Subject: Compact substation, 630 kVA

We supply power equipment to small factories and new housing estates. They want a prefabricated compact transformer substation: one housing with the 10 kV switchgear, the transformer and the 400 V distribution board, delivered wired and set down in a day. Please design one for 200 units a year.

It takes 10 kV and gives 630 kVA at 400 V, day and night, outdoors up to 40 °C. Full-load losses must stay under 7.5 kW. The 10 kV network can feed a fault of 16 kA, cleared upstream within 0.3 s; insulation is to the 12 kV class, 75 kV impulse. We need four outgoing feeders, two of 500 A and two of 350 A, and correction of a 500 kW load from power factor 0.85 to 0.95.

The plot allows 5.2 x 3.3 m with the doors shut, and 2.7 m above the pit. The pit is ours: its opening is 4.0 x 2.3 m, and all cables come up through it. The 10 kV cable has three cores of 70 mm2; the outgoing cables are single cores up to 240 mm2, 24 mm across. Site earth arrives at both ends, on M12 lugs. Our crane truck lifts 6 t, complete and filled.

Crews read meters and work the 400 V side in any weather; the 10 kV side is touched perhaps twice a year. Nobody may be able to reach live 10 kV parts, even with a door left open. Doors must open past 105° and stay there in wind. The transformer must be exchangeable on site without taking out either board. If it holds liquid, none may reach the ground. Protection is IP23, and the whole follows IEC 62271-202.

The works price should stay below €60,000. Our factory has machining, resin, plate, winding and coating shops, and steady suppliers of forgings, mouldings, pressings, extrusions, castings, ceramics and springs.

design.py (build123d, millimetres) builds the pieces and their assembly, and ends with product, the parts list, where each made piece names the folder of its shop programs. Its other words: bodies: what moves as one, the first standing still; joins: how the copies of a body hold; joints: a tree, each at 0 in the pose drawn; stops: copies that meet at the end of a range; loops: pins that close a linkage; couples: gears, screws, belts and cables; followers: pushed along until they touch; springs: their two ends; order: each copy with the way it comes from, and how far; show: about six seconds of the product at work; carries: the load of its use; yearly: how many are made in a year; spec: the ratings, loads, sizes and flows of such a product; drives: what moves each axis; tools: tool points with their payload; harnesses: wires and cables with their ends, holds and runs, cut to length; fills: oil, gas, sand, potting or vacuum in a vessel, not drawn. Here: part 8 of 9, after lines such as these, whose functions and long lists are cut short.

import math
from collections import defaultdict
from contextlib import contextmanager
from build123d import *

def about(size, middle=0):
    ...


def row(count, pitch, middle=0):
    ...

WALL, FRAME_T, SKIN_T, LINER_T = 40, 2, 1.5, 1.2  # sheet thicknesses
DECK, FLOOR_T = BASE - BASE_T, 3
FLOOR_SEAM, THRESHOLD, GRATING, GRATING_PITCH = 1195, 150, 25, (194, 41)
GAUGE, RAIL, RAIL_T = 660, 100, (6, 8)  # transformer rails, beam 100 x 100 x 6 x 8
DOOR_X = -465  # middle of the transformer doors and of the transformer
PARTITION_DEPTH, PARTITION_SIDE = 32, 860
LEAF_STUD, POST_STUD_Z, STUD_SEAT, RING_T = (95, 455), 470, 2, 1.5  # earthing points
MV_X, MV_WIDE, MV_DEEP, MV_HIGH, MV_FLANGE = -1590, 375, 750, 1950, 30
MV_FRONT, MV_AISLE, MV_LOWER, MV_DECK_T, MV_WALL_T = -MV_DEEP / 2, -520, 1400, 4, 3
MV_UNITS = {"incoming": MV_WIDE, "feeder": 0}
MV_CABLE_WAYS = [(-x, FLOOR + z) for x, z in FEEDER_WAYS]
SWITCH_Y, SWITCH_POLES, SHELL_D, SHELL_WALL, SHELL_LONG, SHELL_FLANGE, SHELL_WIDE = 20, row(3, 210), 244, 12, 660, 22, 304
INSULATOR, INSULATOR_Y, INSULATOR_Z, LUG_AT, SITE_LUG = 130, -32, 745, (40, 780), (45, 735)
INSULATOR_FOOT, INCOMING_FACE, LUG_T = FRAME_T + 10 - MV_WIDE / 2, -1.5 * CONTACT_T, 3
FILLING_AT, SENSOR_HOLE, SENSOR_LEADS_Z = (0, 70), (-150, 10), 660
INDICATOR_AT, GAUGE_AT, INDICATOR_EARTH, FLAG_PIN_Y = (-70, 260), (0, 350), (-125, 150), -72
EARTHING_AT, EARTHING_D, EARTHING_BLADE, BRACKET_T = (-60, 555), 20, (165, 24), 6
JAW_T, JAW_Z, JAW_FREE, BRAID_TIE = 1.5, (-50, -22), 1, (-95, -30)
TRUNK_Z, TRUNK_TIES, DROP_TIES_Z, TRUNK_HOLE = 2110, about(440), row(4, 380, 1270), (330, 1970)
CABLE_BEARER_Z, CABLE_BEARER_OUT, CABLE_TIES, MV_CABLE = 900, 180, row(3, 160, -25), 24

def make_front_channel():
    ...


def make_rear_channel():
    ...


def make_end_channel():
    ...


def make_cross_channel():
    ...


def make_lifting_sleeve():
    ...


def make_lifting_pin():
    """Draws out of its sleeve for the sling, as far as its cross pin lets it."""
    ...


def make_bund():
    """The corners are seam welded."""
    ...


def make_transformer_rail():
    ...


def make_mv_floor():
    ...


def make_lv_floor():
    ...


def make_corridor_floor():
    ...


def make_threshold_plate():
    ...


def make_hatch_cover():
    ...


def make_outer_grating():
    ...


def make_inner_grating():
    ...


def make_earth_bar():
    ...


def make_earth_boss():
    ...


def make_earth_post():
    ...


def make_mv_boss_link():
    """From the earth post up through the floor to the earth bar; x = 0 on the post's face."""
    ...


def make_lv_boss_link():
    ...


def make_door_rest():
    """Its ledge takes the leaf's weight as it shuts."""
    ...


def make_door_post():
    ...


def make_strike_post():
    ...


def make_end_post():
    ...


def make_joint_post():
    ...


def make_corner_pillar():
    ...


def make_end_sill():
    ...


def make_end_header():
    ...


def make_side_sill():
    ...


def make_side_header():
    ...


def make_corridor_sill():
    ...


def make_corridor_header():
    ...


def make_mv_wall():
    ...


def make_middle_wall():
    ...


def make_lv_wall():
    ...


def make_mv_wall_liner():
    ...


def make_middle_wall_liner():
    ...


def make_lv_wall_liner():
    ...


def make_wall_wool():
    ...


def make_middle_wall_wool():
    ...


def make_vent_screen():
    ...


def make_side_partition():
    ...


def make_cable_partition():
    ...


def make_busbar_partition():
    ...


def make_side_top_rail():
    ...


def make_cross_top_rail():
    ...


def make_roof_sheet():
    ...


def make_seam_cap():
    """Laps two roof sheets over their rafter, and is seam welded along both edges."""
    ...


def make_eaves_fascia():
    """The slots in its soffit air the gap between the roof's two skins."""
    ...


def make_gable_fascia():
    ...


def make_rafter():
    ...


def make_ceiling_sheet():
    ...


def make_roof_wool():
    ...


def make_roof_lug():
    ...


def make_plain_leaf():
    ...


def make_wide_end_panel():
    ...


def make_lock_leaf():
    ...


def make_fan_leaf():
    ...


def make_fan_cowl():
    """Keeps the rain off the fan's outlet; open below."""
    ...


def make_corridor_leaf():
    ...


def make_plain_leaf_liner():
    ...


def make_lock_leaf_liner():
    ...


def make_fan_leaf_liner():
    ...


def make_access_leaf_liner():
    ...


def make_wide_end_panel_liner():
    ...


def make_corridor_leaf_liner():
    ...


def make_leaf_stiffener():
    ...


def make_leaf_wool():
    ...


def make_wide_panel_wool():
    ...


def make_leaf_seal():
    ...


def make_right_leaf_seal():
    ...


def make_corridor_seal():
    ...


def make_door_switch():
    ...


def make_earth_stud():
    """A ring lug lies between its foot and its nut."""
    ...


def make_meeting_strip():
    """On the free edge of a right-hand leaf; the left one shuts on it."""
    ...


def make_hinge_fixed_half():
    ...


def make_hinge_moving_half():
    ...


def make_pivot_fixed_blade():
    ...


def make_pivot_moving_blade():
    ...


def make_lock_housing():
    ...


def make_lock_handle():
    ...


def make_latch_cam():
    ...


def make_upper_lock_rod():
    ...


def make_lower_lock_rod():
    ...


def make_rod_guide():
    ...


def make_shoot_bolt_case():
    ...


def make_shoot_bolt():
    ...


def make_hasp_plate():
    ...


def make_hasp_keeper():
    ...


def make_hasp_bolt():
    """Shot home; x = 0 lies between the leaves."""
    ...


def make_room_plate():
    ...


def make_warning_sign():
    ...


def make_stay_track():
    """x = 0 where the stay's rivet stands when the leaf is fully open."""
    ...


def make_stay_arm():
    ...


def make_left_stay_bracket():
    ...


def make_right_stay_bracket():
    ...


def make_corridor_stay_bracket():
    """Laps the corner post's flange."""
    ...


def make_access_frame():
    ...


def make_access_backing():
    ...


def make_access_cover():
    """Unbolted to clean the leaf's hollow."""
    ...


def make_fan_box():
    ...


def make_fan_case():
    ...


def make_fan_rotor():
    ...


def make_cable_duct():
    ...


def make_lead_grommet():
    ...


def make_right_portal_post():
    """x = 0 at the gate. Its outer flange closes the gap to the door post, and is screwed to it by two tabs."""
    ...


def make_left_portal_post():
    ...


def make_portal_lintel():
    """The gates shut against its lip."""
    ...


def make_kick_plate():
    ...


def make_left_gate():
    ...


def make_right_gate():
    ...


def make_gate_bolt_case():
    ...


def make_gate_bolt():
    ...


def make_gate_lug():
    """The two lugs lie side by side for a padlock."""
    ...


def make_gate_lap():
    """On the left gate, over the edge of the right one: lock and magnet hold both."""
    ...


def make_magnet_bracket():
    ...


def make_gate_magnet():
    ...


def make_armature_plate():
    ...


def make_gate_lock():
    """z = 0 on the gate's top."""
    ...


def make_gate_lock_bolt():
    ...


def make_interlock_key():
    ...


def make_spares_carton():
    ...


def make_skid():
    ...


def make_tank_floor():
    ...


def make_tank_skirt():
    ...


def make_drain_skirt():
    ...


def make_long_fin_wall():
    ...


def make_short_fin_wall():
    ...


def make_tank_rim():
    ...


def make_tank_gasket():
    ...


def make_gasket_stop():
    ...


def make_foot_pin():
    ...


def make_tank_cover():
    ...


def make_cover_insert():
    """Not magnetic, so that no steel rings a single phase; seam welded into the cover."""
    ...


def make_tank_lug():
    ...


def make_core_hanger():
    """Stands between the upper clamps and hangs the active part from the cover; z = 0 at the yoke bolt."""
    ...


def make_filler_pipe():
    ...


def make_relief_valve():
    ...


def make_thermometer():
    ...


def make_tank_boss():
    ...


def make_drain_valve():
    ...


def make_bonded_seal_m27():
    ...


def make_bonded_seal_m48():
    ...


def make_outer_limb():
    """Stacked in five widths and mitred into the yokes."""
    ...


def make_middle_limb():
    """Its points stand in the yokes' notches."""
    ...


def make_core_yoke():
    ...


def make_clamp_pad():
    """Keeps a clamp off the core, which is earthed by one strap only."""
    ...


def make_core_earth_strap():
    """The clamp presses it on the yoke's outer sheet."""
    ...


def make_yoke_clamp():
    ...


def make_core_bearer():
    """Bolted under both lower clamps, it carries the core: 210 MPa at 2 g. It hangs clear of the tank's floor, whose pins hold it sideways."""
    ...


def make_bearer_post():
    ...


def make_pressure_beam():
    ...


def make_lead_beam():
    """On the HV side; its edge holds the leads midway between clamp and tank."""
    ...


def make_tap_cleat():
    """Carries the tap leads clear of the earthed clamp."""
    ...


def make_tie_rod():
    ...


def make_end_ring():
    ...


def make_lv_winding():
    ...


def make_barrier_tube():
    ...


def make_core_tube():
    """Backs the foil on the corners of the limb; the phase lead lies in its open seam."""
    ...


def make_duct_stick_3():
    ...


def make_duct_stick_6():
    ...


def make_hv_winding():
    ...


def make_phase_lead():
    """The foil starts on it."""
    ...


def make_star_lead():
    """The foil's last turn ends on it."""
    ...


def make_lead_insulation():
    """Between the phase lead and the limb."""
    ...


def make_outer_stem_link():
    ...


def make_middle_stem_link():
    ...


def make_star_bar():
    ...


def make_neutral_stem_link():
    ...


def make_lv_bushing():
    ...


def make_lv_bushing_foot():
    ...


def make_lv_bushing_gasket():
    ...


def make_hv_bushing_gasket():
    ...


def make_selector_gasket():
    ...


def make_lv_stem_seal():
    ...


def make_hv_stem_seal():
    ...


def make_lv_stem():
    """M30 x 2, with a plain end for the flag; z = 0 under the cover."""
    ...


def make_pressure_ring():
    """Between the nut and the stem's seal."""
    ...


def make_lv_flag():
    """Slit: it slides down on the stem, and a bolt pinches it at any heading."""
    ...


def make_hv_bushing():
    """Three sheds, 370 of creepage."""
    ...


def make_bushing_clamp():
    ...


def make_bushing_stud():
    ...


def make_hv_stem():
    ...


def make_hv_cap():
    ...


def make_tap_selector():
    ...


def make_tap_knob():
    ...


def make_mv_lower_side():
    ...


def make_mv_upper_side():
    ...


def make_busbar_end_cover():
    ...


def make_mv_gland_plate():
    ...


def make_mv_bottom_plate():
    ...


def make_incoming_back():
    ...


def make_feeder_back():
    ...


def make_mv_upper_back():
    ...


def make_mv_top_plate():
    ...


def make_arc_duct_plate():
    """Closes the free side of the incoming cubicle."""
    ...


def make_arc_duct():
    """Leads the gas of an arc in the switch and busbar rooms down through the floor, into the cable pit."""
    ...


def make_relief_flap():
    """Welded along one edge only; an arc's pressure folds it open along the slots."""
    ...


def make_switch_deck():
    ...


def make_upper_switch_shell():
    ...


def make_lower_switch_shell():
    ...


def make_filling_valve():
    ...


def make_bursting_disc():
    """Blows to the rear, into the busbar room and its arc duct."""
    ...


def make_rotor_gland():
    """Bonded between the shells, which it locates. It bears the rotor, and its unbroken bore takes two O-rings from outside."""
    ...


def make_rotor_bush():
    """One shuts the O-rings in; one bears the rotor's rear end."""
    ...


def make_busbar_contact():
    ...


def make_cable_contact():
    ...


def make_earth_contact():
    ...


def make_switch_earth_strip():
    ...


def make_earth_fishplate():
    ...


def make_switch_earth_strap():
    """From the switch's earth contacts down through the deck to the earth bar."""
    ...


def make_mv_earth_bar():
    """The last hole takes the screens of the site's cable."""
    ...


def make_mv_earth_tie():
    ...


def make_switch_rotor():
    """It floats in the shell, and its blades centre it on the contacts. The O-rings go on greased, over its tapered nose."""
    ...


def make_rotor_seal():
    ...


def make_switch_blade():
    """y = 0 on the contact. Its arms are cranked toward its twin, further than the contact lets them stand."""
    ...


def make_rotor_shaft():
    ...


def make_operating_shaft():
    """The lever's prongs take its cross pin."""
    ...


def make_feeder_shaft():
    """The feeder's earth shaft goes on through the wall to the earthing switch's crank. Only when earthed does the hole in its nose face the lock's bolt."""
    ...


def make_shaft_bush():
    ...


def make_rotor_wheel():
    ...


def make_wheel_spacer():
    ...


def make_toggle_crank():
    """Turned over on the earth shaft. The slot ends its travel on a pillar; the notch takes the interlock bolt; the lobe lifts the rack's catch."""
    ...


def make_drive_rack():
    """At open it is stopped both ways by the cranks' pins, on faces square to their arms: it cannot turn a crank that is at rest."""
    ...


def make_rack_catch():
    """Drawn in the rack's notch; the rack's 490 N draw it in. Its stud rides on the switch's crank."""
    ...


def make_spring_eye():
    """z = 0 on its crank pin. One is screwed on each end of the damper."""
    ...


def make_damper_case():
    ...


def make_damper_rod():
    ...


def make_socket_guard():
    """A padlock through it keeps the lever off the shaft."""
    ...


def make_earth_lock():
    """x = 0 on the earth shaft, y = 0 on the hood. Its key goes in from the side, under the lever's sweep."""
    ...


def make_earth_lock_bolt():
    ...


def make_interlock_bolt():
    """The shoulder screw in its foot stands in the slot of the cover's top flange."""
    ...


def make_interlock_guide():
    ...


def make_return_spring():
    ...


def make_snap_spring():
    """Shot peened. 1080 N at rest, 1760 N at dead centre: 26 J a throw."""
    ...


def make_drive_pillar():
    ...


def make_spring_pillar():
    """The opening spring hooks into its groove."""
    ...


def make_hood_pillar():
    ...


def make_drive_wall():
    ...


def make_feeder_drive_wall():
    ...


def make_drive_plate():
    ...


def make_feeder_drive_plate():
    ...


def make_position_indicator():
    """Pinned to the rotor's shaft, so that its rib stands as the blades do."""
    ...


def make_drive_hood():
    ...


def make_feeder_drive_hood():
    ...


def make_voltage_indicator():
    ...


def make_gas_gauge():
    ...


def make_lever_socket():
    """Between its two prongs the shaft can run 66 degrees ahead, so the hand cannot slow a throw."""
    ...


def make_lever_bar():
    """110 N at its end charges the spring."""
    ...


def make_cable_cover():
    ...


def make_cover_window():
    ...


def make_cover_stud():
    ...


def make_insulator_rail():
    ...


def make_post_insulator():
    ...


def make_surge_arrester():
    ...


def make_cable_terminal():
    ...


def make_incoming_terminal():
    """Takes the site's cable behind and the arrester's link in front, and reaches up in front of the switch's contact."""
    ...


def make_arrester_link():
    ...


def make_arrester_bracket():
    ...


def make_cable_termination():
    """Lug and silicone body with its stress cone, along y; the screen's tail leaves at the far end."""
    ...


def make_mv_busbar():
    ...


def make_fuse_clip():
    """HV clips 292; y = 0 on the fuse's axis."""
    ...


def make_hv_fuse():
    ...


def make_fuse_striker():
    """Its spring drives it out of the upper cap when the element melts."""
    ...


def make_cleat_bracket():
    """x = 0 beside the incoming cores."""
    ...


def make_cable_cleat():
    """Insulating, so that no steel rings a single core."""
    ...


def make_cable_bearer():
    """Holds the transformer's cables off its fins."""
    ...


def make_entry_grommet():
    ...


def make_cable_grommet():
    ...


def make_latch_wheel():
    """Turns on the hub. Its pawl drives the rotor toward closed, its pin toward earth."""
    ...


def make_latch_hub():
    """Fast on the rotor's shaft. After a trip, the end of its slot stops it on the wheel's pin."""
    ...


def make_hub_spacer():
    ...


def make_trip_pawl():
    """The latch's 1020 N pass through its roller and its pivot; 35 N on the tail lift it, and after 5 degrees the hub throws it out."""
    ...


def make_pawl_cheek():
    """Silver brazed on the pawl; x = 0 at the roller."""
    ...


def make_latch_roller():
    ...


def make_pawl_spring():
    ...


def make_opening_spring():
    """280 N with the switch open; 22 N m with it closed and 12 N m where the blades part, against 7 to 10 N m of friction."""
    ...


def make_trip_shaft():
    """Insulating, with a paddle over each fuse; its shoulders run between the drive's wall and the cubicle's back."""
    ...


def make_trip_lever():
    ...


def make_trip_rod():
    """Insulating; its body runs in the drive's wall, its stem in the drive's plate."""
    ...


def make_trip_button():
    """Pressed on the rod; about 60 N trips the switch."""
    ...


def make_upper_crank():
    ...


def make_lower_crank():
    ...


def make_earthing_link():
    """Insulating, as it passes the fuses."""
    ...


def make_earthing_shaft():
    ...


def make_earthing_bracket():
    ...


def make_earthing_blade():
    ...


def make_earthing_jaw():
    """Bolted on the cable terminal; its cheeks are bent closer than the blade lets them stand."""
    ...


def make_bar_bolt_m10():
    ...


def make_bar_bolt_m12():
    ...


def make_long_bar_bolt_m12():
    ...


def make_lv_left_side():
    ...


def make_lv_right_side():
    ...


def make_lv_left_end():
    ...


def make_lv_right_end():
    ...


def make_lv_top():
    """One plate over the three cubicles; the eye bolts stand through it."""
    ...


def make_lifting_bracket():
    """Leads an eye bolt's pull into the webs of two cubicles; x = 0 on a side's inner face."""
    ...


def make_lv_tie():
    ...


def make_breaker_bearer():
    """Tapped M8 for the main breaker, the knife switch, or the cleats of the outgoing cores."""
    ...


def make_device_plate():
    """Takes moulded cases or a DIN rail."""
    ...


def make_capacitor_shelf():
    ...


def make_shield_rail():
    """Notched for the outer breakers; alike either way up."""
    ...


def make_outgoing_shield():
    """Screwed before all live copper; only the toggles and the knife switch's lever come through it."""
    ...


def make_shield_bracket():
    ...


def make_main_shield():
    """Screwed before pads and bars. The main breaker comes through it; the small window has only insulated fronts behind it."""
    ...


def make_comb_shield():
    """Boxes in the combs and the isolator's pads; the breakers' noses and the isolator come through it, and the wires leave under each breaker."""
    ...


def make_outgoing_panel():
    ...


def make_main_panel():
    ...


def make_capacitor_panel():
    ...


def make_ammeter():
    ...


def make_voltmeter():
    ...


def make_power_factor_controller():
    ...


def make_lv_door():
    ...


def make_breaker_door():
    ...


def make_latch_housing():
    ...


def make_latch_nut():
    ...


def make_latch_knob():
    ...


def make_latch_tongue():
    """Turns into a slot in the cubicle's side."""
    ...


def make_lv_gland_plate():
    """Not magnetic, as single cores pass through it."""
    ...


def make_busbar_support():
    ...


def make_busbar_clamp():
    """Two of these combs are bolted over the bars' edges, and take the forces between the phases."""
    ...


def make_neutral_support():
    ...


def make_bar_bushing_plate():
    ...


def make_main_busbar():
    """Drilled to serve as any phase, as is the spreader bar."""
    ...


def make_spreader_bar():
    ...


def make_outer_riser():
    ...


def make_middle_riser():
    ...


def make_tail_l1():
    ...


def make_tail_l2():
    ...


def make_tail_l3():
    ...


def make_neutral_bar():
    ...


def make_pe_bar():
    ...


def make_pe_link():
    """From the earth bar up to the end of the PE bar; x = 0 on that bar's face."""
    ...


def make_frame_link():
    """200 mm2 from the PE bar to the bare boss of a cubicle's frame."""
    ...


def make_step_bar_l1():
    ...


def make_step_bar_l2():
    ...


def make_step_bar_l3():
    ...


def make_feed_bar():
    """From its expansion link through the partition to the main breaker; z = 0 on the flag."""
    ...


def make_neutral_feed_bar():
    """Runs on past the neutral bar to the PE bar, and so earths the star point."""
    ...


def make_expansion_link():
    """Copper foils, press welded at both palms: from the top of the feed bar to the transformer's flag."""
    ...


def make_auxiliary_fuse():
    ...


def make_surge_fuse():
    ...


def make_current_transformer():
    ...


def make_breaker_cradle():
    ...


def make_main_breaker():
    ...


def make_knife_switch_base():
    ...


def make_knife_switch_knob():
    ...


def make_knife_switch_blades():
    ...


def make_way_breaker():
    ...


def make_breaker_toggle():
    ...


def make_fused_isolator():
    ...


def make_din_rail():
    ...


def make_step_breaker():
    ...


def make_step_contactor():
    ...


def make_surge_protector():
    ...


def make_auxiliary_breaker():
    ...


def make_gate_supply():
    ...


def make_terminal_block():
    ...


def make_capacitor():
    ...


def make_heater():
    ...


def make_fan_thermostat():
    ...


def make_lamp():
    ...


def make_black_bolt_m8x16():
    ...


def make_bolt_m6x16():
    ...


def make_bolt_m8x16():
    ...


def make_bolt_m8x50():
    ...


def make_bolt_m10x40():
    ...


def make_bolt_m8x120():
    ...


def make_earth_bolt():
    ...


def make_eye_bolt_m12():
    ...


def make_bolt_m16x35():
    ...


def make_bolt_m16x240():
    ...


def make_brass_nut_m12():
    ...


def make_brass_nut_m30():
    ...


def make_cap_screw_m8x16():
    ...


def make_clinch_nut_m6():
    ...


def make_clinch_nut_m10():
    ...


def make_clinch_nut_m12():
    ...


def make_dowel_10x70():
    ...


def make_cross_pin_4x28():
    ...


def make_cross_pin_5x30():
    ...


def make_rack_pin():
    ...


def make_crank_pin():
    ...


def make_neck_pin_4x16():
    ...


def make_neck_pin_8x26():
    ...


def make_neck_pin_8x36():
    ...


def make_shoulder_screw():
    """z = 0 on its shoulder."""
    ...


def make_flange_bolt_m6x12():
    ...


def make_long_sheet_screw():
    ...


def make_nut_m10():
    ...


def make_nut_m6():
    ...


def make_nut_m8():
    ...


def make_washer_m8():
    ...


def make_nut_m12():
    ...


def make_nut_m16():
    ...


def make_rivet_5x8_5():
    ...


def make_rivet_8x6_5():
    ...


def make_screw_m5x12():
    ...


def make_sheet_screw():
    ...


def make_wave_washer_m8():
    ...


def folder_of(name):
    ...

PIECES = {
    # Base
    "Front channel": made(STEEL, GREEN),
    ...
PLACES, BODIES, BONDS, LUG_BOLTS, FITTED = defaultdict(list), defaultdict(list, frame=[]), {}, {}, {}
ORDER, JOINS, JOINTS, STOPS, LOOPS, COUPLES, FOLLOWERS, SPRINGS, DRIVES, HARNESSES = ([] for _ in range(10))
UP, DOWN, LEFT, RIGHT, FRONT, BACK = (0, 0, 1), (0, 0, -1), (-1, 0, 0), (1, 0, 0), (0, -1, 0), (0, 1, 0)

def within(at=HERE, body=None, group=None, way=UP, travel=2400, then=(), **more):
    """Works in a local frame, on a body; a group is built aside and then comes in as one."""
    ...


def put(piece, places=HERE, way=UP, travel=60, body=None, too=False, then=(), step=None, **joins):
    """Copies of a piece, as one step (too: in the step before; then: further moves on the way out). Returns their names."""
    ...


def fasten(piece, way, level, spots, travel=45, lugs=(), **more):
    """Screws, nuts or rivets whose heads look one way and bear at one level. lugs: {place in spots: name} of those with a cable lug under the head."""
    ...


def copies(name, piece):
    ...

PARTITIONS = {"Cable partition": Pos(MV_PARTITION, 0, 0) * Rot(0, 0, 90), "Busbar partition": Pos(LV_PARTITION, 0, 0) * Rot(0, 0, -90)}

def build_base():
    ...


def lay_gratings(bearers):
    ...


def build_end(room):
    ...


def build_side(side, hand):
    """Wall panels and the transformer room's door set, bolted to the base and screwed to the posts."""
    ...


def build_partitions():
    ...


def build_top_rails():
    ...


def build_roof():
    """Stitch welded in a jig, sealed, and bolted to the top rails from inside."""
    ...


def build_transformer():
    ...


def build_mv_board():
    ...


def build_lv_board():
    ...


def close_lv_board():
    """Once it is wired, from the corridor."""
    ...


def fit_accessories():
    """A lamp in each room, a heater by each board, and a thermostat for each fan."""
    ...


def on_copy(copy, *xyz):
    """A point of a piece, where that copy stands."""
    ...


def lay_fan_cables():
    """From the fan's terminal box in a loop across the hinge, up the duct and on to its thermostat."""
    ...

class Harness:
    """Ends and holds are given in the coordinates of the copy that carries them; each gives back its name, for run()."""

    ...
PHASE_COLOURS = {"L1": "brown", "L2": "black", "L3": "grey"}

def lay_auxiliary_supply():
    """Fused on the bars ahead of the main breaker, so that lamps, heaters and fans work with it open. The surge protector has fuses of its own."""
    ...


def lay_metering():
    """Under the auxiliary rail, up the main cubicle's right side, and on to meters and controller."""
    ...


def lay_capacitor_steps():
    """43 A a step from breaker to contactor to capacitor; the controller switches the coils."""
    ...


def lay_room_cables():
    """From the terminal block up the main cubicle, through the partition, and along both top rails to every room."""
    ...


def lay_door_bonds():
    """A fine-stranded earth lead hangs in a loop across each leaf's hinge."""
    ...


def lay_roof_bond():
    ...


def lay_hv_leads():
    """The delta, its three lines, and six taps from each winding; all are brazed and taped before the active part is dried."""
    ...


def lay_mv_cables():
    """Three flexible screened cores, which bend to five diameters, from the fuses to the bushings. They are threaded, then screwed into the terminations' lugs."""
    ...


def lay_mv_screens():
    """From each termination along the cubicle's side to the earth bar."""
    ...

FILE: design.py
def lay_mv_leads():
    """Sensor leads along each cubicle's earthed side to its indicator; earth leads from the indicators, the earthing switch and the tank."""
    for k, unit in enumerate(MV_UNITS, 1):
        h, wall, side, x = Harness(unit + " sensor leads", f"@{unit} drive wall", "sleeve"), ("Drive wall-1", "Feeder drive wall-1")[k - 1], f"MV lower side-{2 * k}", MV_WIDE / 2 - FRAME_T - 4
        holds = [h.tie(side, (x, 70 - y - INSULATOR_Y, SENSOR_LEADS_Z), BACK, glued=True) for y in row(5, SWITCH_POLES[2] / 2, SWITCH_Y)]
        h.run(*holds[::-1], *[h.tie(side, (x, 335, z), UP, glued=True) for z in row(5, 135, 1050)], *[on_copy(wall, SENSOR_HOLE[0], y, SENSOR_HOLE[1]) for y in (14, -10)],
              *[h.tie(wall, (-165, -4, z), UP, glued=True) for z in (50, 135)], h.tie(wall, (-135, -4, 175), glued=True), on_copy(wall, -80, -25, 172),
              h.terminals("indicator", f"Voltage indicator-{k}", (0, 45, -22), DOWN, 5, "lead"))
        for pole, (phase, colour) in enumerate(PHASE_COLOURS.items(), 1):
            h.run(h.terminals(phase, f"Post insulator-{3 * k - 3 + pole}", (28, 0, 8), RIGHT, by="spade 4.8", row=BACK), holds[2 * pole - 2])
            h.wire(f"{unit} sensor {phase}", phase + ".1", f"indicator.{pole}", "1 mm2 " + colour, 0.001)
        h = Harness(unit + " gauge hose", f"@{unit} drive wall")
        h.run(h.terminals("switch", f"Filling valve-{k}", (0, 10, 7), BACK, by="fitting"), h.tie(wall, (GAUGE_AT[0], MV_WALL_T + 2.5, GAUGE_AT[1] - 90), UP, glued=True),
              on_copy(wall, GAUGE_AT[0], 24, GAUGE_AT[1] - 25), on_copy(wall, GAUGE_AT[0], 2, GAUGE_AT[1]), h.terminals("gauge", f"Gas gauge-{k}", (0, 55, 0), BACK, by="fitting"))
        h.cables.append({"kind": "PTFE hose 4x2", "d": 4, "from": "switch", "to": "gauge"})
        h = Harness(unit + " indicator earth", f"@{unit} drive wall")
        h.run(h.ring("wall", LUG_BOLTS[unit + " indicator"], 6, FRONT, STUD_SEAT), h.terminals("indicator", f"Voltage indicator-{k}", (25, 45, -22), DOWN, by="lead"))
        h.wire("PE", "wall.1", "indicator.1", "1.5 mm2 green-yellow", 0)
    h = Harness("Earthing switch braid", "@earthing switch", "sleeve", to_ends=True)
    shaft, bracket, under, behind = "Earthing shaft-1", "Earthing bracket-1", -EARTHING_D / 2 - 5.5, BRACKET_T / 2 + 5.5
    h.run(h.terminals("shaft", shaft, (0, -235, under + 4), FRONT, by="weld"), h.tie(shaft, (0, -268, under), BACK), on_copy(bracket, 20, 29, -90), on_copy(bracket, -40, 16, -140),
          h.tie(bracket, (BRAID_TIE[0], behind, BRAID_TIE[1]), UP), h.terminals("bracket", bracket, (BRAID_TIE[0], behind - 4, 10), DOWN, by="weld"))
    h.wire("PE", "shaft.1", "bracket.1", "25 mm2 green-yellow flex", 0)
    h = Harness("Tank earth lead", LUG_BOLTS["tank"])
    holds = [h.tie("Outer grating-2", (3 * GRATING_PITCH[0], y, GRATING + 8), BACK) for y in row(3, 6 * GRATING_PITCH[1], GRATING_PITCH[1] / 2)]
    h.run(h.ring("frame", LUG_BOLTS["tank"], 16, RIGHT, -LUG_T), *holds, h.ring("bar", LUG_BOLTS["earth bar"], 12, FRONT, -LUG_T))
    h.ends["bar"]["after"] = LUG_BOLTS["earth bar"]
    h.wire("PE", "frame.1", "bar.1", "70 mm2 green-yellow flex", 0)


BUND_BEARERS = build_base()
build_end("MV")
build_end("LV")
build_side("front", 1)
build_side("rear", -1)
build_partitions()
lay_gratings(BUND_BEARERS)
fit_accessories()
build_transformer()
with within(PARTITIONS["Cable partition"]):
    fasten("Cable grommet", FRONT, SKIN_T - PARTITION_DEPTH / 2, MV_CABLE_WAYS, snap=["Cable partition-1"])
    put("Cable bearer", Pos(0, -PARTITION_DEPTH / 2, CABLE_BEARER_Z), UP, 1400, weld=["Cable partition-1"])
with within(PARTITIONS["Busbar partition"]):
    fasten("Cable grommet", FRONT, SKIN_T - PARTITION_DEPTH / 2, [TRUNK_HOLE], snap=["Busbar partition-1"])
build_mv_board()
build_lv_board()

build_top_rails()
close_lv_board()
build_roof()
lay_hv_leads()
lay_mv_cables()
lay_mv_screens()
lay_mv_leads()
lay_fan_cables()
lay_auxiliary_supply()
lay_metering()
lay_capacitor_steps()
lay_room_cables()
lay_door_bonds()
lay_roof_bond()


if __name__ == "__main__":
    assembly = Compound(children=[
        *copies("Front channel", make_front_channel()),  # Front channel
        *copies("Rear channel", make_rear_channel()),  # Rear channel
        *copies("End channel", make_end_channel()),  # End channel
        *copies("Cross channel", make_cross_channel()),  # Cross channel
        *copies("Lifting sleeve", make_lifting_sleeve()),  # Lifting sleeve
        *copies("Lifting pin", make_lifting_pin()),  # Lifting pin
        *copies("Bund", make_bund()),  # Bund
        *copies("Transformer rail", make_transformer_rail()),  # Transformer rail
        *copies("MV floor", make_mv_floor()),  # MV floor
        *copies("LV floor", make_lv_floor()),  # LV floor
        *copies("Corridor floor", make_corridor_floor()),  # Corridor floor
        *copies("Threshold plate", make_threshold_plate()),  # Threshold plate
        *copies("Hatch cover", make_hatch_cover()),  # Hatch cover
        *copies("Outer grating", make_outer_grating()),  # Outer grating
        *copies("Inner grating", make_inner_grating()),  # Inner grating
        *copies("Earth bar", make_earth_bar()),  # Earth bar
        *copies("Earth boss", make_earth_boss()),  # Earth boss
        *copies("Earth post", make_earth_post()),  # Earth post
        *copies("MV boss link", make_mv_boss_link()),  # MV boss link
        *copies("LV boss link", make_lv_boss_link()),  # LV boss link
        *copies("Door rest", make_door_rest()),  # Door rest
        *copies("Door post", make_door_post()),  # Door post
        *copies("Strike post", make_strike_post()),  # Strike post
        *copies("End post", make_end_post()),  # End post
        *copies("Joint post", make_joint_post()),  # Joint post
        *copies("Corner pillar", make_corner_pillar()),  # Corner pillar
        *copies("End sill", make_end_sill()),  # End sill
        *copies("End header", make_end_header()),  # End header
        *copies("Side sill", make_side_sill()),  # Side sill
        *copies("Side header", make_side_header()),  # Side header
        *copies("Corridor sill", make_corridor_sill()),  # Corridor sill
        *copies("Corridor header", make_corridor_header()),  # Corridor header
        *copies("MV wall", make_mv_wall()),  # MV wall
        *copies("Middle wall", make_middle_wall()),  # Middle wall
        *copies("LV wall", make_lv_wall()),  # LV wall
        *copies("MV wall liner", make_mv_wall_liner()),  # MV wall liner
        *copies("Middle wall liner", make_middle_wall_liner()),  # Middle wall liner
        *copies("LV wall liner", make_lv_wall_liner()),  # LV wall liner
        *copies("Wall wool", make_wall_wool()),  # Wall wool
        *copies("Middle wall wool", make_middle_wall_wool()),  # Middle wall wool
        *copies("Vent screen", make_vent_screen()),  # Vent screen
        *copies("Side partition", make_side_partition()),  # Side partition
        *copies("Cable partition", make_cable_partition()),  # Cable partition
        *copies("Busbar partition", make_busbar_partition()),  # Busbar partition
        *copies("Side top rail", make_side_top_rail()),  # Side top rail
        *copies("Cross top rail", make_cross_top_rail()),  # Cross top rail
        *copies("Roof sheet", make_roof_sheet()),  # Roof sheet
        *copies("Seam cap", make_seam_cap()),  # Seam cap
        *copies("Eaves fascia", make_eaves_fascia()),  # Eaves fascia
        *copies("Gable fascia", make_gable_fascia()),  # Gable fascia
        *copies("Rafter", make_rafter()),  # Rafter
        *copies("Ceiling sheet", make_ceiling_sheet()),  # Ceiling sheet
        *copies("Roof wool", make_roof_wool()),  # Roof wool
        *copies("Roof lug", make_roof_lug()),  # Roof lug
        *copies("Plain leaf", make_plain_leaf()),  # Plain leaf
        *copies("Wide end panel", make_wide_end_panel()),  # Wide end panel
        *copies("Lock leaf", make_lock_leaf()),  # Lock leaf
        *copies("Fan leaf", make_fan_leaf()),  # Fan leaf
        *copies("Fan cowl", make_fan_cowl()),  # Fan cowl
        *copies("Corridor leaf", make_corridor_leaf()),  # Corridor leaf
        *copies("Plain leaf liner", make_plain_leaf_liner()),  # Plain leaf liner
        *copies("Lock leaf liner", make_lock_leaf_liner()),  # Lock leaf liner
        *copies("Fan leaf liner", make_fan_leaf_liner()),  # Fan leaf liner
        *copies("Access leaf liner", make_access_leaf_liner()),  # Access leaf liner
        *copies("Wide end panel liner", make_wide_end_panel_liner()),  # Wide end panel liner
        *copies("Corridor leaf liner", make_corridor_leaf_liner()),  # Corridor leaf liner
        *copies("Leaf stiffener", make_leaf_stiffener()),  # Leaf stiffener
        *copies("Leaf wool", make_leaf_wool()),  # Leaf wool
        *copies("Wide panel wool", make_wide_panel_wool()),  # Wide panel wool
        *copies("Leaf seal", make_leaf_seal()),  # Leaf seal
        *copies("Right leaf seal", make_right_leaf_seal()),  # Right leaf seal
        *copies("Corridor seal", make_corridor_seal()),  # Corridor seal
        *copies("Door switch", make_door_switch()),  # Door switch
        *copies("Earth stud", make_earth_stud()),  # Earth stud
        *copies("Meeting strip", make_meeting_strip()),  # Meeting strip
        *copies("Hinge fixed half", make_hinge_fixed_half()),  # Hinge fixed half
        *copies("Hinge moving half", make_hinge_moving_half()),  # Hinge moving half
        *copies("Pivot fixed blade", make_pivot_fixed_blade()),  # Pivot fixed blade
        *copies("Pivot moving blade", make_pivot_moving_blade()),  # Pivot moving blade
        *copies("Lock housing", make_lock_housing()),  # Lock housing
        *copies("Lock handle", make_lock_handle()),  # Lock handle
        *copies("Latch cam", make_latch_cam()),  # Latch cam
        *copies("Upper lock rod", make_upper_lock_rod()),  # Upper lock rod
        *copies("Lower lock rod", make_lower_lock_rod()),  # Lower lock rod
        *copies("Rod guide", make_rod_guide()),  # Rod guide
        *copies("Shoot bolt case", make_shoot_bolt_case()),  # Shoot bolt case
        *copies("Shoot bolt", make_shoot_bolt()),  # Shoot bolt
        *copies("Hasp plate", make_hasp_plate()),  # Hasp plate
        *copies("Hasp bolt", make_hasp_bolt()),  # Hasp bolt
        *copies("Hasp keeper", make_hasp_keeper()),  # Hasp keeper
        *copies("Room plate", make_room_plate()),  # Room plate
        *copies("Warning sign", make_warning_sign()),  # Warning sign
        *copies("Stay track", make_stay_track()),  # Stay track
        *copies("Stay arm", make_stay_arm()),  # Stay arm
        *copies("Left stay bracket", make_left_stay_bracket()),  # Left stay bracket
        *copies("Right stay bracket", make_right_stay_bracket()),  # Right stay bracket
        *copies("Corridor stay bracket", make_corridor_stay_bracket()),  # Corridor stay bracket
        *copies("Access frame", make_access_frame()),  # Access frame
        *copies("Access backing", make_access_backing()),  # Access backing
        *copies("Access cover", make_access_cover()),  # Access cover
        *copies("Fan box", make_fan_box()),  # Fan box
        *copies("Fan case", make_fan_case()),  # Fan case
        *copies("Fan rotor", make_fan_rotor()),  # Fan rotor
        *copies("Cable duct", make_cable_duct()),  # Cable duct
        *copies("Lead grommet", make_lead_grommet()),  # Lead grommet
        *copies("Left portal post", make_left_portal_post()),  # Left portal post
        *copies("Right portal post", make_right_portal_post()),  # Right portal post
        *copies("Portal lintel", make_portal_lintel()),  # Portal lintel
        *copies("Kick plate", make_kick_plate()),  # Kick plate
        *copies("Left gate", make_left_gate()),  # Left gate
        *copies("Right gate", make_right_gate()),  # Right gate
        *copies("Gate bolt case", make_gate_bolt_case()),  # Gate bolt case
        *copies("Gate bolt", make_gate_bolt()),  # Gate bolt
        *copies("Gate lug", make_gate_lug()),  # Gate lug
        *copies("Gate lap", make_gate_lap()),  # Gate lap
        *copies("Magnet bracket", make_magnet_bracket()),  # Magnet bracket
        *copies("Gate magnet", make_gate_magnet()),  # Gate magnet
        *copies("Armature plate", make_armature_plate()),  # Armature plate
        *copies("Gate lock", make_gate_lock()),  # Gate lock
        *copies("Gate lock bolt", make_gate_lock_bolt()),  # Gate lock bolt
        *copies("Interlock key", make_interlock_key()),  # Interlock key
        *copies("Spares carton", make_spares_carton()),  # Spares carton
        *copies("Skid", make_skid()),  # Skid
        *copies("Tank floor", make_tank_floor()),  # Tank floor
        *copies("Tank skirt", make_tank_skirt()),  # Tank skirt
        *copies("Drain skirt", make_drain_skirt()),  # Drain skirt
        *copies("Long fin wall", make_long_fin_wall()),  # Long fin wall
        *copies("Short fin wall", make_short_fin_wall()),  # Short fin wall
        *copies("Tank rim", make_tank_rim()),  # Tank rim
        *copies("Tank gasket", make_tank_gasket()),  # Tank gasket
        *copies("Tank cover", make_tank_cover()),  # Tank cover
        *copies("Tank lug", make_tank_lug()),  # Tank lug
        *copies("Core hanger", make_core_hanger()),  # Core hanger
        *copies("Filler pipe", make_filler_pipe()),  # Filler pipe
        *copies("Relief valve", make_relief_valve()),  # Relief valve
        *copies("Thermometer", make_thermometer()),  # Thermometer
        *copies("Tank boss", make_tank_boss()),  # Tank boss
        *copies("Drain valve", make_drain_valve()),  # Drain valve
        *copies("Bonded seal M27", make_bonded_seal_m27()),  # Bonded seal M27
        *copies("Bonded seal M48", make_bonded_seal_m48()),  # Bonded seal M48
        *copies("Outer limb", make_outer_limb()),  # Outer limb
        *copies("Middle limb", make_middle_limb()),  # Middle limb
        *copies("Core yoke", make_core_yoke()),  # Core yoke
        *copies("Yoke clamp", make_yoke_clamp()),  # Yoke clamp
        *copies("Clamp pad", make_clamp_pad()),  # Clamp pad
        *copies("Core earth strap", make_core_earth_strap()),  # Core earth strap
        *copies("Core bearer", make_core_bearer()),  # Core bearer
        *copies("Bearer post", make_bearer_post()),  # Bearer post
        *copies("Pressure beam", make_pressure_beam()),  # Pressure beam
        *copies("Lead beam", make_lead_beam()),  # Lead beam
        *copies("Cover insert", make_cover_insert()),  # Cover insert
        *copies("Gasket stop", make_gasket_stop()),  # Gasket stop
        *copies("Foot pin", make_foot_pin()),  # Foot pin
        *copies("Lead insulation", make_lead_insulation()),  # Lead insulation
        *copies("Tap cleat", make_tap_cleat()),  # Tap cleat
        *copies("Tie rod", make_tie_rod()),  # Tie rod
        *copies("End ring", make_end_ring()),  # End ring
        *copies("LV winding", make_lv_winding()),  # LV winding
        *copies("Barrier tube", make_barrier_tube()),  # Barrier tube
        *copies("Core tube", make_core_tube()),  # Core tube
        *copies("Duct stick 3", make_duct_stick_3()),  # Duct stick 3
        *copies("Duct stick 6", make_duct_stick_6()),  # Duct stick 6
        *copies("HV winding", make_hv_winding()),  # HV winding
        *copies("Phase lead", make_phase_lead()),  # Phase lead
        *copies("Star lead", make_star_lead()),  # Star lead
        *copies("Outer stem link", make_outer_stem_link()),  # Outer stem link
        *copies("Middle stem link", make_middle_stem_link()),  # Middle stem link
        *copies("Star bar", make_star_bar()),  # Star bar
        *copies("Neutral stem link", make_neutral_stem_link()),  # Neutral stem link
        *copies("LV bushing", make_lv_bushing()),  # LV bushing
        *copies("LV bushing foot", make_lv_bushing_foot()),  # LV bushing foot
        *copies("LV bushing gasket", make_lv_bushing_gasket()),  # LV bushing gasket
        *copies("LV stem", make_lv_stem()),  # LV stem
        *copies("Pressure ring", make_pressure_ring()),  # Pressure ring
        *copies("LV stem seal", make_lv_stem_seal()),  # LV stem seal
        *copies("LV flag", make_lv_flag()),  # LV flag
        *copies("HV bushing", make_hv_bushing()),  # HV bushing
        *copies("HV bushing gasket", make_hv_bushing_gasket()),  # HV bushing gasket
        *copies("Bushing clamp", make_bushing_clamp()),  # Bushing clamp
        *copies("Bushing stud", make_bushing_stud()),  # Bushing stud
        *copies("HV stem", make_hv_stem()),  # HV stem
        *copies("HV stem seal", make_hv_stem_seal()),  # HV stem seal
        *copies("HV cap", make_hv_cap()),  # HV cap
        *copies("Selector gasket", make_selector_gasket()),  # Selector gasket
        *copies("Tap selector", make_tap_selector()),  # Tap selector
        *copies("Tap knob", make_tap_knob()),  # Tap knob
        *copies("MV lower side", make_mv_lower_side()),  # MV lower side
        *copies("MV upper side", make_mv_upper_side()),  # MV upper side
        *copies("Busbar end cover", make_busbar_end_cover()),  # Busbar end cover
        *copies("MV gland plate", make_mv_gland_plate()),  # MV gland plate
        *copies("MV bottom plate", make_mv_bottom_plate()),  # MV bottom plate
        *copies("Incoming back", make_incoming_back()),  # Incoming back
        *copies("Feeder back", make_feeder_back()),  # Feeder back
        *copies("MV upper back", make_mv_upper_back()),  # MV upper back
        *copies("MV top plate", make_mv_top_plate()),  # MV top plate
        *copies("Arc duct plate", make_arc_duct_plate()),  # Arc duct plate
        *copies("Arc duct", make_arc_duct()),  # Arc duct
        *copies("Switch deck", make_switch_deck()),  # Switch deck
        *copies("Upper switch shell", make_upper_switch_shell()),  # Upper switch shell
        *copies("Lower switch shell", make_lower_switch_shell()),  # Lower switch shell
        *copies("Busbar contact", make_busbar_contact()),  # Busbar contact
        *copies("Cable contact", make_cable_contact()),  # Cable contact
        *copies("Earth contact", make_earth_contact()),  # Earth contact
        *copies("Switch earth strip", make_switch_earth_strip()),  # Switch earth strip
        *copies("Switch rotor", make_switch_rotor()),  # Switch rotor
        *copies("Rotor seal", make_rotor_seal()),  # Rotor seal
        *copies("Rotor gland", make_rotor_gland()),  # Rotor gland
        *copies("Rotor bush", make_rotor_bush()),  # Rotor bush
        *copies("Bursting disc", make_bursting_disc()),  # Bursting disc
        *copies("Relief flap", make_relief_flap()),  # Relief flap
        *copies("Earth fishplate", make_earth_fishplate()),  # Earth fishplate
        *copies("Switch earth strap", make_switch_earth_strap()),  # Switch earth strap
        *copies("MV earth bar", make_mv_earth_bar()),  # MV earth bar
        *copies("MV earth tie", make_mv_earth_tie()),  # MV earth tie
        *copies("Arrester bracket", make_arrester_bracket()),  # Arrester bracket
        *copies("Cable termination", make_cable_termination()),  # Cable termination
        *copies("Filling valve", make_filling_valve()),  # Filling valve
        *copies("Switch blade", make_switch_blade()),  # Switch blade
        *copies("Rotor shaft", make_rotor_shaft()),  # Rotor shaft
        *copies("Operating shaft", make_operating_shaft()),  # Operating shaft
        *copies("Shaft bush", make_shaft_bush()),  # Shaft bush
        *copies("Rotor wheel", make_rotor_wheel()),  # Rotor wheel
        *copies("Wheel spacer", make_wheel_spacer()),  # Wheel spacer
        *copies("Toggle crank", make_toggle_crank()),  # Toggle crank
        *copies("Drive rack", make_drive_rack()),  # Drive rack
        *copies("Rack catch", make_rack_catch()),  # Rack catch
        *copies("Spring eye", make_spring_eye()),  # Spring eye
        *copies("Damper case", make_damper_case()),  # Damper case
        *copies("Damper rod", make_damper_rod()),  # Damper rod
        *copies("Socket guard", make_socket_guard()),  # Socket guard
        *copies("Earth lock", make_earth_lock()),  # Earth lock
        *copies("Earth lock bolt", make_earth_lock_bolt()),  # Earth lock bolt
        *copies("Interlock bolt", make_interlock_bolt()),  # Interlock bolt
        *copies("Interlock guide", make_interlock_guide()),  # Interlock guide
        *copies("Return spring", make_return_spring()),  # Return spring
        *copies("Snap spring", make_snap_spring()),  # Snap spring
        *copies("Drive pillar", make_drive_pillar()),  # Drive pillar
        *copies("Hood pillar", make_hood_pillar()),  # Hood pillar
        *copies("Drive wall", make_drive_wall()),  # Drive wall
        *copies("Drive plate", make_drive_plate()),  # Drive plate
        *copies("Position indicator", make_position_indicator()),  # Position indicator
        *copies("Drive hood", make_drive_hood()),  # Drive hood
        *copies("Voltage indicator", make_voltage_indicator()),  # Voltage indicator
        *copies("Cable cover", make_cable_cover()),  # Cable cover
        *copies("Cover window", make_cover_window()),  # Cover window
        *copies("Cover stud", make_cover_stud()),  # Cover stud
        *copies("Insulator rail", make_insulator_rail()),  # Insulator rail
        *copies("Post insulator", make_post_insulator()),  # Post insulator
        *copies("Surge arrester", make_surge_arrester()),  # Surge arrester
        *copies("Cable terminal", make_cable_terminal()),  # Cable terminal
        *copies("Incoming terminal", make_incoming_terminal()),  # Incoming terminal
        *copies("Arrester link", make_arrester_link()),  # Arrester link
        *copies("MV busbar", make_mv_busbar()),  # MV busbar
        *copies("Fuse clip", make_fuse_clip()),  # Fuse clip
        *copies("HV fuse", make_hv_fuse()),  # HV fuse
        *copies("Fuse striker", make_fuse_striker()),  # Fuse striker
        *copies("Gas gauge", make_gas_gauge()),  # Gas gauge
        *copies("Lever socket", make_lever_socket()),  # Lever socket
        *copies("Lever bar", make_lever_bar()),  # Lever bar
        *copies("Cleat bracket", make_cleat_bracket()),  # Cleat bracket
        *copies("Cable cleat", make_cable_cleat()),  # Cable cleat
        *copies("Entry grommet", make_entry_grommet()),  # Entry grommet
        *copies("Cable grommet", make_cable_grommet()),  # Cable grommet
        *copies("Feeder shaft", make_feeder_shaft()),  # Feeder shaft
        *copies("Feeder drive wall", make_feeder_drive_wall()),  # Feeder drive wall
        *copies("Feeder drive plate", make_feeder_drive_plate()),  # Feeder drive plate
        *copies("Feeder drive hood", make_feeder_drive_hood()),  # Feeder drive hood
        *copies("Spring pillar", make_spring_pillar()),  # Spring pillar
        *copies("Latch wheel", make_latch_wheel()),  # Latch wheel
        *copies("Latch hub", make_latch_hub()),  # Latch hub
        *copies("Hub spacer", make_hub_spacer()),  # Hub spacer
        *copies("Trip pawl", make_trip_pawl()),  # Trip pawl
        *copies("Pawl cheek", make_pawl_cheek()),  # Pawl cheek
        *copies("Latch roller", make_latch_roller()),  # Latch roller
        *copies("Pawl spring", make_pawl_spring()),  # Pawl spring
        *copies("Opening spring", make_opening_spring()),  # Opening spring
        *copies("Trip shaft", make_trip_shaft()),  # Trip shaft
        *copies("Trip lever", make_trip_lever()),  # Trip lever
        *copies("Trip rod", make_trip_rod()),  # Trip rod
        *copies("Trip button", make_trip_button()),  # Trip button
        *copies("Upper crank", make_upper_crank()),  # Upper crank
        *copies("Lower crank", make_lower_crank()),  # Lower crank
        *copies("Earthing link", make_earthing_link()),  # Earthing link
        *copies("Earthing shaft", make_earthing_shaft()),  # Earthing shaft
        *copies("Earthing bracket", make_earthing_bracket()),  # Earthing bracket
        *copies("Earthing blade", make_earthing_blade()),  # Earthing blade
        *copies("Earthing jaw", make_earthing_jaw()),  # Earthing jaw
        *copies("LV left side", make_lv_left_side()),  # LV left side
        *copies("LV right side", make_lv_right_side()),  # LV right side
        *copies("LV left end", make_lv_left_end()),  # LV left end
        *copies("LV right end", make_lv_right_end()),  # LV right end
        *copies("LV top", make_lv_top()),  # LV top
        *copies("Lifting bracket", make_lifting_bracket()),  # Lifting bracket
        *copies("LV tie", make_lv_tie()),  # LV tie
        *copies("Breaker bearer", make_breaker_bearer()),  # Breaker bearer
        *copies("Device plate", make_device_plate()),  # Device plate
        *copies("Capacitor shelf", make_capacitor_shelf()),  # Capacitor shelf
        *copies("Outgoing panel", make_outgoing_panel()),  # Outgoing panel
        *copies("Main panel", make_main_panel()),  # Main panel
        *copies("Capacitor panel", make_capacitor_panel()),  # Capacitor panel
        *copies("Ammeter", make_ammeter()),  # Ammeter
        *copies("Voltmeter", make_voltmeter()),  # Voltmeter
        *copies("Power factor controller", make_power_factor_controller()),  # Power factor controller
        *copies("LV door", make_lv_door()),  # LV door
        *copies("Breaker door", make_breaker_door()),  # Breaker door
        *copies("Latch housing", make_latch_housing()),  # Latch housing
        *copies("Latch knob", make_latch_knob()),  # Latch knob
        *copies("Latch nut", make_latch_nut()),  # Latch nut
        *copies("Latch tongue", make_latch_tongue()),  # Latch tongue
        *copies("LV gland plate", make_lv_gland_plate()),  # LV gland plate
        *copies("Busbar support", make_busbar_support()),  # Busbar support
        *copies("Neutral support", make_neutral_support()),  # Neutral support
        *copies("Bar bushing plate", make_bar_bushing_plate()),  # Bar bushing plate
        *copies("Main busbar", make_main_busbar()),  # Main busbar
        *copies("Spreader bar", make_spreader_bar()),  # Spreader bar
        *copies("Outer riser", make_outer_riser()),  # Outer riser
        *copies("Middle riser", make_middle_riser()),  # Middle riser
        *copies("Tail L1", make_tail_l1()),  # Tail L1
        *copies("Tail L2", make_tail_l2()),  # Tail L2
        *copies("Tail L3", make_tail_l3()),  # Tail L3
        *copies("Neutral bar", make_neutral_bar()),  # Neutral bar
        *copies("PE bar", make_pe_bar()),  # PE bar
        *copies("PE link", make_pe_link()),  # PE link
        *copies("Frame link", make_frame_link()),  # Frame link
        *copies("Step bar L1", make_step_bar_l1()),  # Step bar L1
        *copies("Step bar L2", make_step_bar_l2()),  # Step bar L2
        *copies("Step bar L3", make_step_bar_l3()),  # Step bar L3
        *copies("Feed bar", make_feed_bar()),  # Feed bar
        *copies("Neutral feed bar", make_neutral_feed_bar()),  # Neutral feed bar
        *copies("Cable bearer", make_cable_bearer()),  # Cable bearer
        *copies("Bar bolt M10", make_bar_bolt_m10()),  # Bar bolt M10
        *copies("Bar bolt M12", make_bar_bolt_m12()),  # Bar bolt M12
        *copies("Long bar bolt M12", make_long_bar_bolt_m12()),  # Long bar bolt M12
        *copies("Current transformer", make_current_transformer()),  # Current transformer
        *copies("Breaker cradle", make_breaker_cradle()),  # Breaker cradle
        *copies("Main breaker", make_main_breaker()),  # Main breaker
        *copies("Knife switch base", make_knife_switch_base()),  # Knife switch base
        *copies("Knife switch blades", make_knife_switch_blades()),  # Knife switch blades
        *copies("Knife switch knob", make_knife_switch_knob()),  # Knife switch knob
        *copies("Shield rail", make_shield_rail()),  # Shield rail
        *copies("Outgoing shield", make_outgoing_shield()),  # Outgoing shield
        *copies("Shield bracket", make_shield_bracket()),  # Shield bracket
        *copies("Main shield", make_main_shield()),  # Main shield
        *copies("Comb shield", make_comb_shield()),  # Comb shield
        *copies("Busbar clamp", make_busbar_clamp()),  # Busbar clamp
        *copies("Expansion link", make_expansion_link()),  # Expansion link
        *copies("Auxiliary fuse", make_auxiliary_fuse()),  # Auxiliary fuse
        *copies("Surge fuse", make_surge_fuse()),  # Surge fuse
        *copies("Way breaker", make_way_breaker()),  # Way breaker
        *copies("Breaker toggle", make_breaker_toggle()),  # Breaker toggle
        *copies("Fused isolator", make_fused_isolator()),  # Fused isolator
        *copies("DIN rail", make_din_rail()),  # DIN rail
        *copies("Step breaker", make_step_breaker()),  # Step breaker
        *copies("Step contactor", make_step_contactor()),  # Step contactor
        *copies("Surge protector", make_surge_protector()),  # Surge protector
        *copies("Auxiliary breaker", make_auxiliary_breaker()),  # Auxiliary breaker
        *copies("Gate supply", make_gate_supply()),  # Gate supply
        *copies("Terminal block", make_terminal_block()),  # Terminal block
        *copies("Capacitor", make_capacitor()),  # Capacitor
        *copies("Heater", make_heater()),  # Heater
        *copies("Fan thermostat", make_fan_thermostat()),  # Fan thermostat
        *copies("Lamp", make_lamp()),  # Lamp
        *copies("Black bolt M8x16", make_black_bolt_m8x16()),  # Black bolt M8x16
        *copies("Bolt M6x16", make_bolt_m6x16()),  # Bolt M6x16
        *copies("Bolt M8x16", make_bolt_m8x16()),  # Bolt M8x16
        *copies("Bolt M8x50", make_bolt_m8x50()),  # Bolt M8x50
        *copies("Bolt M8x120", make_bolt_m8x120()),  # Bolt M8x120
        *copies("Bolt M10x40", make_bolt_m10x40()),  # Bolt M10x40
        *copies("Earth bolt", make_earth_bolt()),  # Earth bolt
        *copies("Eye bolt M12", make_eye_bolt_m12()),  # Eye bolt M12
        *copies("Bolt M16x35", make_bolt_m16x35()),  # Bolt M16x35
        *copies("Bolt M16x240", make_bolt_m16x240()),  # Bolt M16x240
        *copies("Brass nut M12", make_brass_nut_m12()),  # Brass nut M12
        *copies("Brass nut M30", make_brass_nut_m30()),  # Brass nut M30
        *copies("Cap screw M8x16", make_cap_screw_m8x16()),  # Cap screw M8x16
        *copies("Clinch nut M6", make_clinch_nut_m6()),  # Clinch nut M6
        *copies("Clinch nut M10", make_clinch_nut_m10()),  # Clinch nut M10
        *copies("Clinch nut M12", make_clinch_nut_m12()),  # Clinch nut M12
        *copies("Dowel 10x70", make_dowel_10x70()),  # Dowel 10x70
        *copies("Cross pin 4x28", make_cross_pin_4x28()),  # Cross pin 4x28
        *copies("Cross pin 5x30", make_cross_pin_5x30()),  # Cross pin 5x30
        *copies("Rack pin", make_rack_pin()),  # Rack pin
        *copies("Crank pin", make_crank_pin()),  # Crank pin
        *copies("Neck pin 4x16", make_neck_pin_4x16()),  # Neck pin 4x16
        *copies("Neck pin 8x26", make_neck_pin_8x26()),  # Neck pin 8x26
        *copies("Neck pin 8x36", make_neck_pin_8x36()),  # Neck pin 8x36
        *copies("Shoulder screw", make_shoulder_screw()),  # Shoulder screw
        *copies("Flange bolt M6x12", make_flange_bolt_m6x12()),  # Flange bolt M6x12
        *copies("Long sheet screw", make_long_sheet_screw()),  # Long sheet screw
        *copies("Nut M10", make_nut_m10()),  # Nut M10
        *copies("Nut M6", make_nut_m6()),  # Nut M6

        *copies("Nut M8", make_nut_m8()),  # Nut M8
        *copies("Washer M8", make_washer_m8()),  # Washer M8
        *copies("Nut M12", make_nut_m12()),  # Nut M12
        *copies("Nut M16", make_nut_m16()),  # Nut M16
        *copies("Rivet 5x8.5", make_rivet_5x8_5()),  # Rivet 5x8.5
        *copies("Rivet 8x6.5", make_rivet_8x6_5()),  # Rivet 8x6.5
        *copies("Screw M5x12", make_screw_m5x12()),  # Screw M5x12
        *copies("Sheet screw", make_sheet_screw()),  # Sheet screw
        *copies("Wave washer M8", make_wave_washer_m8()),  # Wave washer M8
    ])

product = {
    "name": "Prefabricated compact substation 630 kVA 10/0.4 kV",
    "yearly": 200,
    "pieces": {name: piece if "bought" in piece else {"folder": folder_of(name), **piece} for name, piece in PIECES.items()},
    "bodies": dict(BODIES),
    "joins": JOINS,
    "joints": JOINTS,
    "stops": STOPS,
    "loops": LOOPS,
    "couples": COUPLES,
    "followers": FOLLOWERS,
    "springs": SPRINGS,
    "drives": DRIVES,
    "tools": [{"on": f"Transformer rail-{k + 1}", "at": [DOOR_X, y, DECK + RAIL], "payload_kg": 1100} for k, y in enumerate(about(GAUGE))],
    "carries": [{"on": ["Corridor floor-1"], "newtons": 1500}],
    "fills": [{"in": "Tank floor-1", "of": "mineral oil", "litres": 410}] + [{"in": f"Lower switch shell-{k}", "of": "SF6 gas", "litres": 21} for k in (1, 2)],
    # 10 kV, 36.4 A: site cable, arresters, incoming switch, busbars 40 x 6, feeder switch, fuses 63 A, three cables 35 mm2, HV bushings,
    #   "HV line" and "HV delta" leads, and each winding's two halves bridged in the tap selector through its "HV taps".
    #   Any fuse's striker, or the trip button, opens the feeder switch.
    #   Each switch has "sensor leads" to its voltage indicator and a "gauge hose" to its gas gauge.
    # 400 V, 909 A: LV bushings, bars 80 x 6, current transformers, main breaker, busbars; from these the knife switch with four
    #   outgoing breakers, and the fused isolator with six capacitor steps (breaker, contactor, 43 A on 16 mm2 each).
    # Surges: feed bars, fuses of 125 A, "Surge feed" 25 mm2, surge protector, PE bar.
    # 400 V, 6 A: feed bars, fuses of 20 A, "Auxiliary feed", auxiliary breaker; "Metering" takes it to the voltmeter, the power factor controller and
    #   the terminal block, and 5 A from each current transformer to its ammeter (L1 on through the controller).
    # 230 V: "Contactor coils" from the controller's six relays. "Room cables" from the terminal block to two fans of 60 W (each through
    #   its thermostat and fan cable), the MV heater of 100 W and three lamps of 5 W with four door switches; "LV heater cable".
    # 12 V, 2 A: feed bar L1, its fuse of 20 A, gate supply, "Room cables", two gate magnets of 4 W.
    # Earth: star point, PE bar, PE link, earth bar 50 x 4, a copper link to the M12 boss on each end of the base, and a bond to the roof and to each leaf;
    #   a link 50 x 4 to each LV frame and a bond to its door; 70 mm2 from the tank; the MV earth bar 50 x 4 takes each switch's strap 40 x 4, the cable screens, and both frames with arresters, indicators and
    #   "Earthing switch braid"; the core is earthed at one point, by its strap to a yoke clamp.
    "harnesses": HARNESSES,
    "order": ORDER,
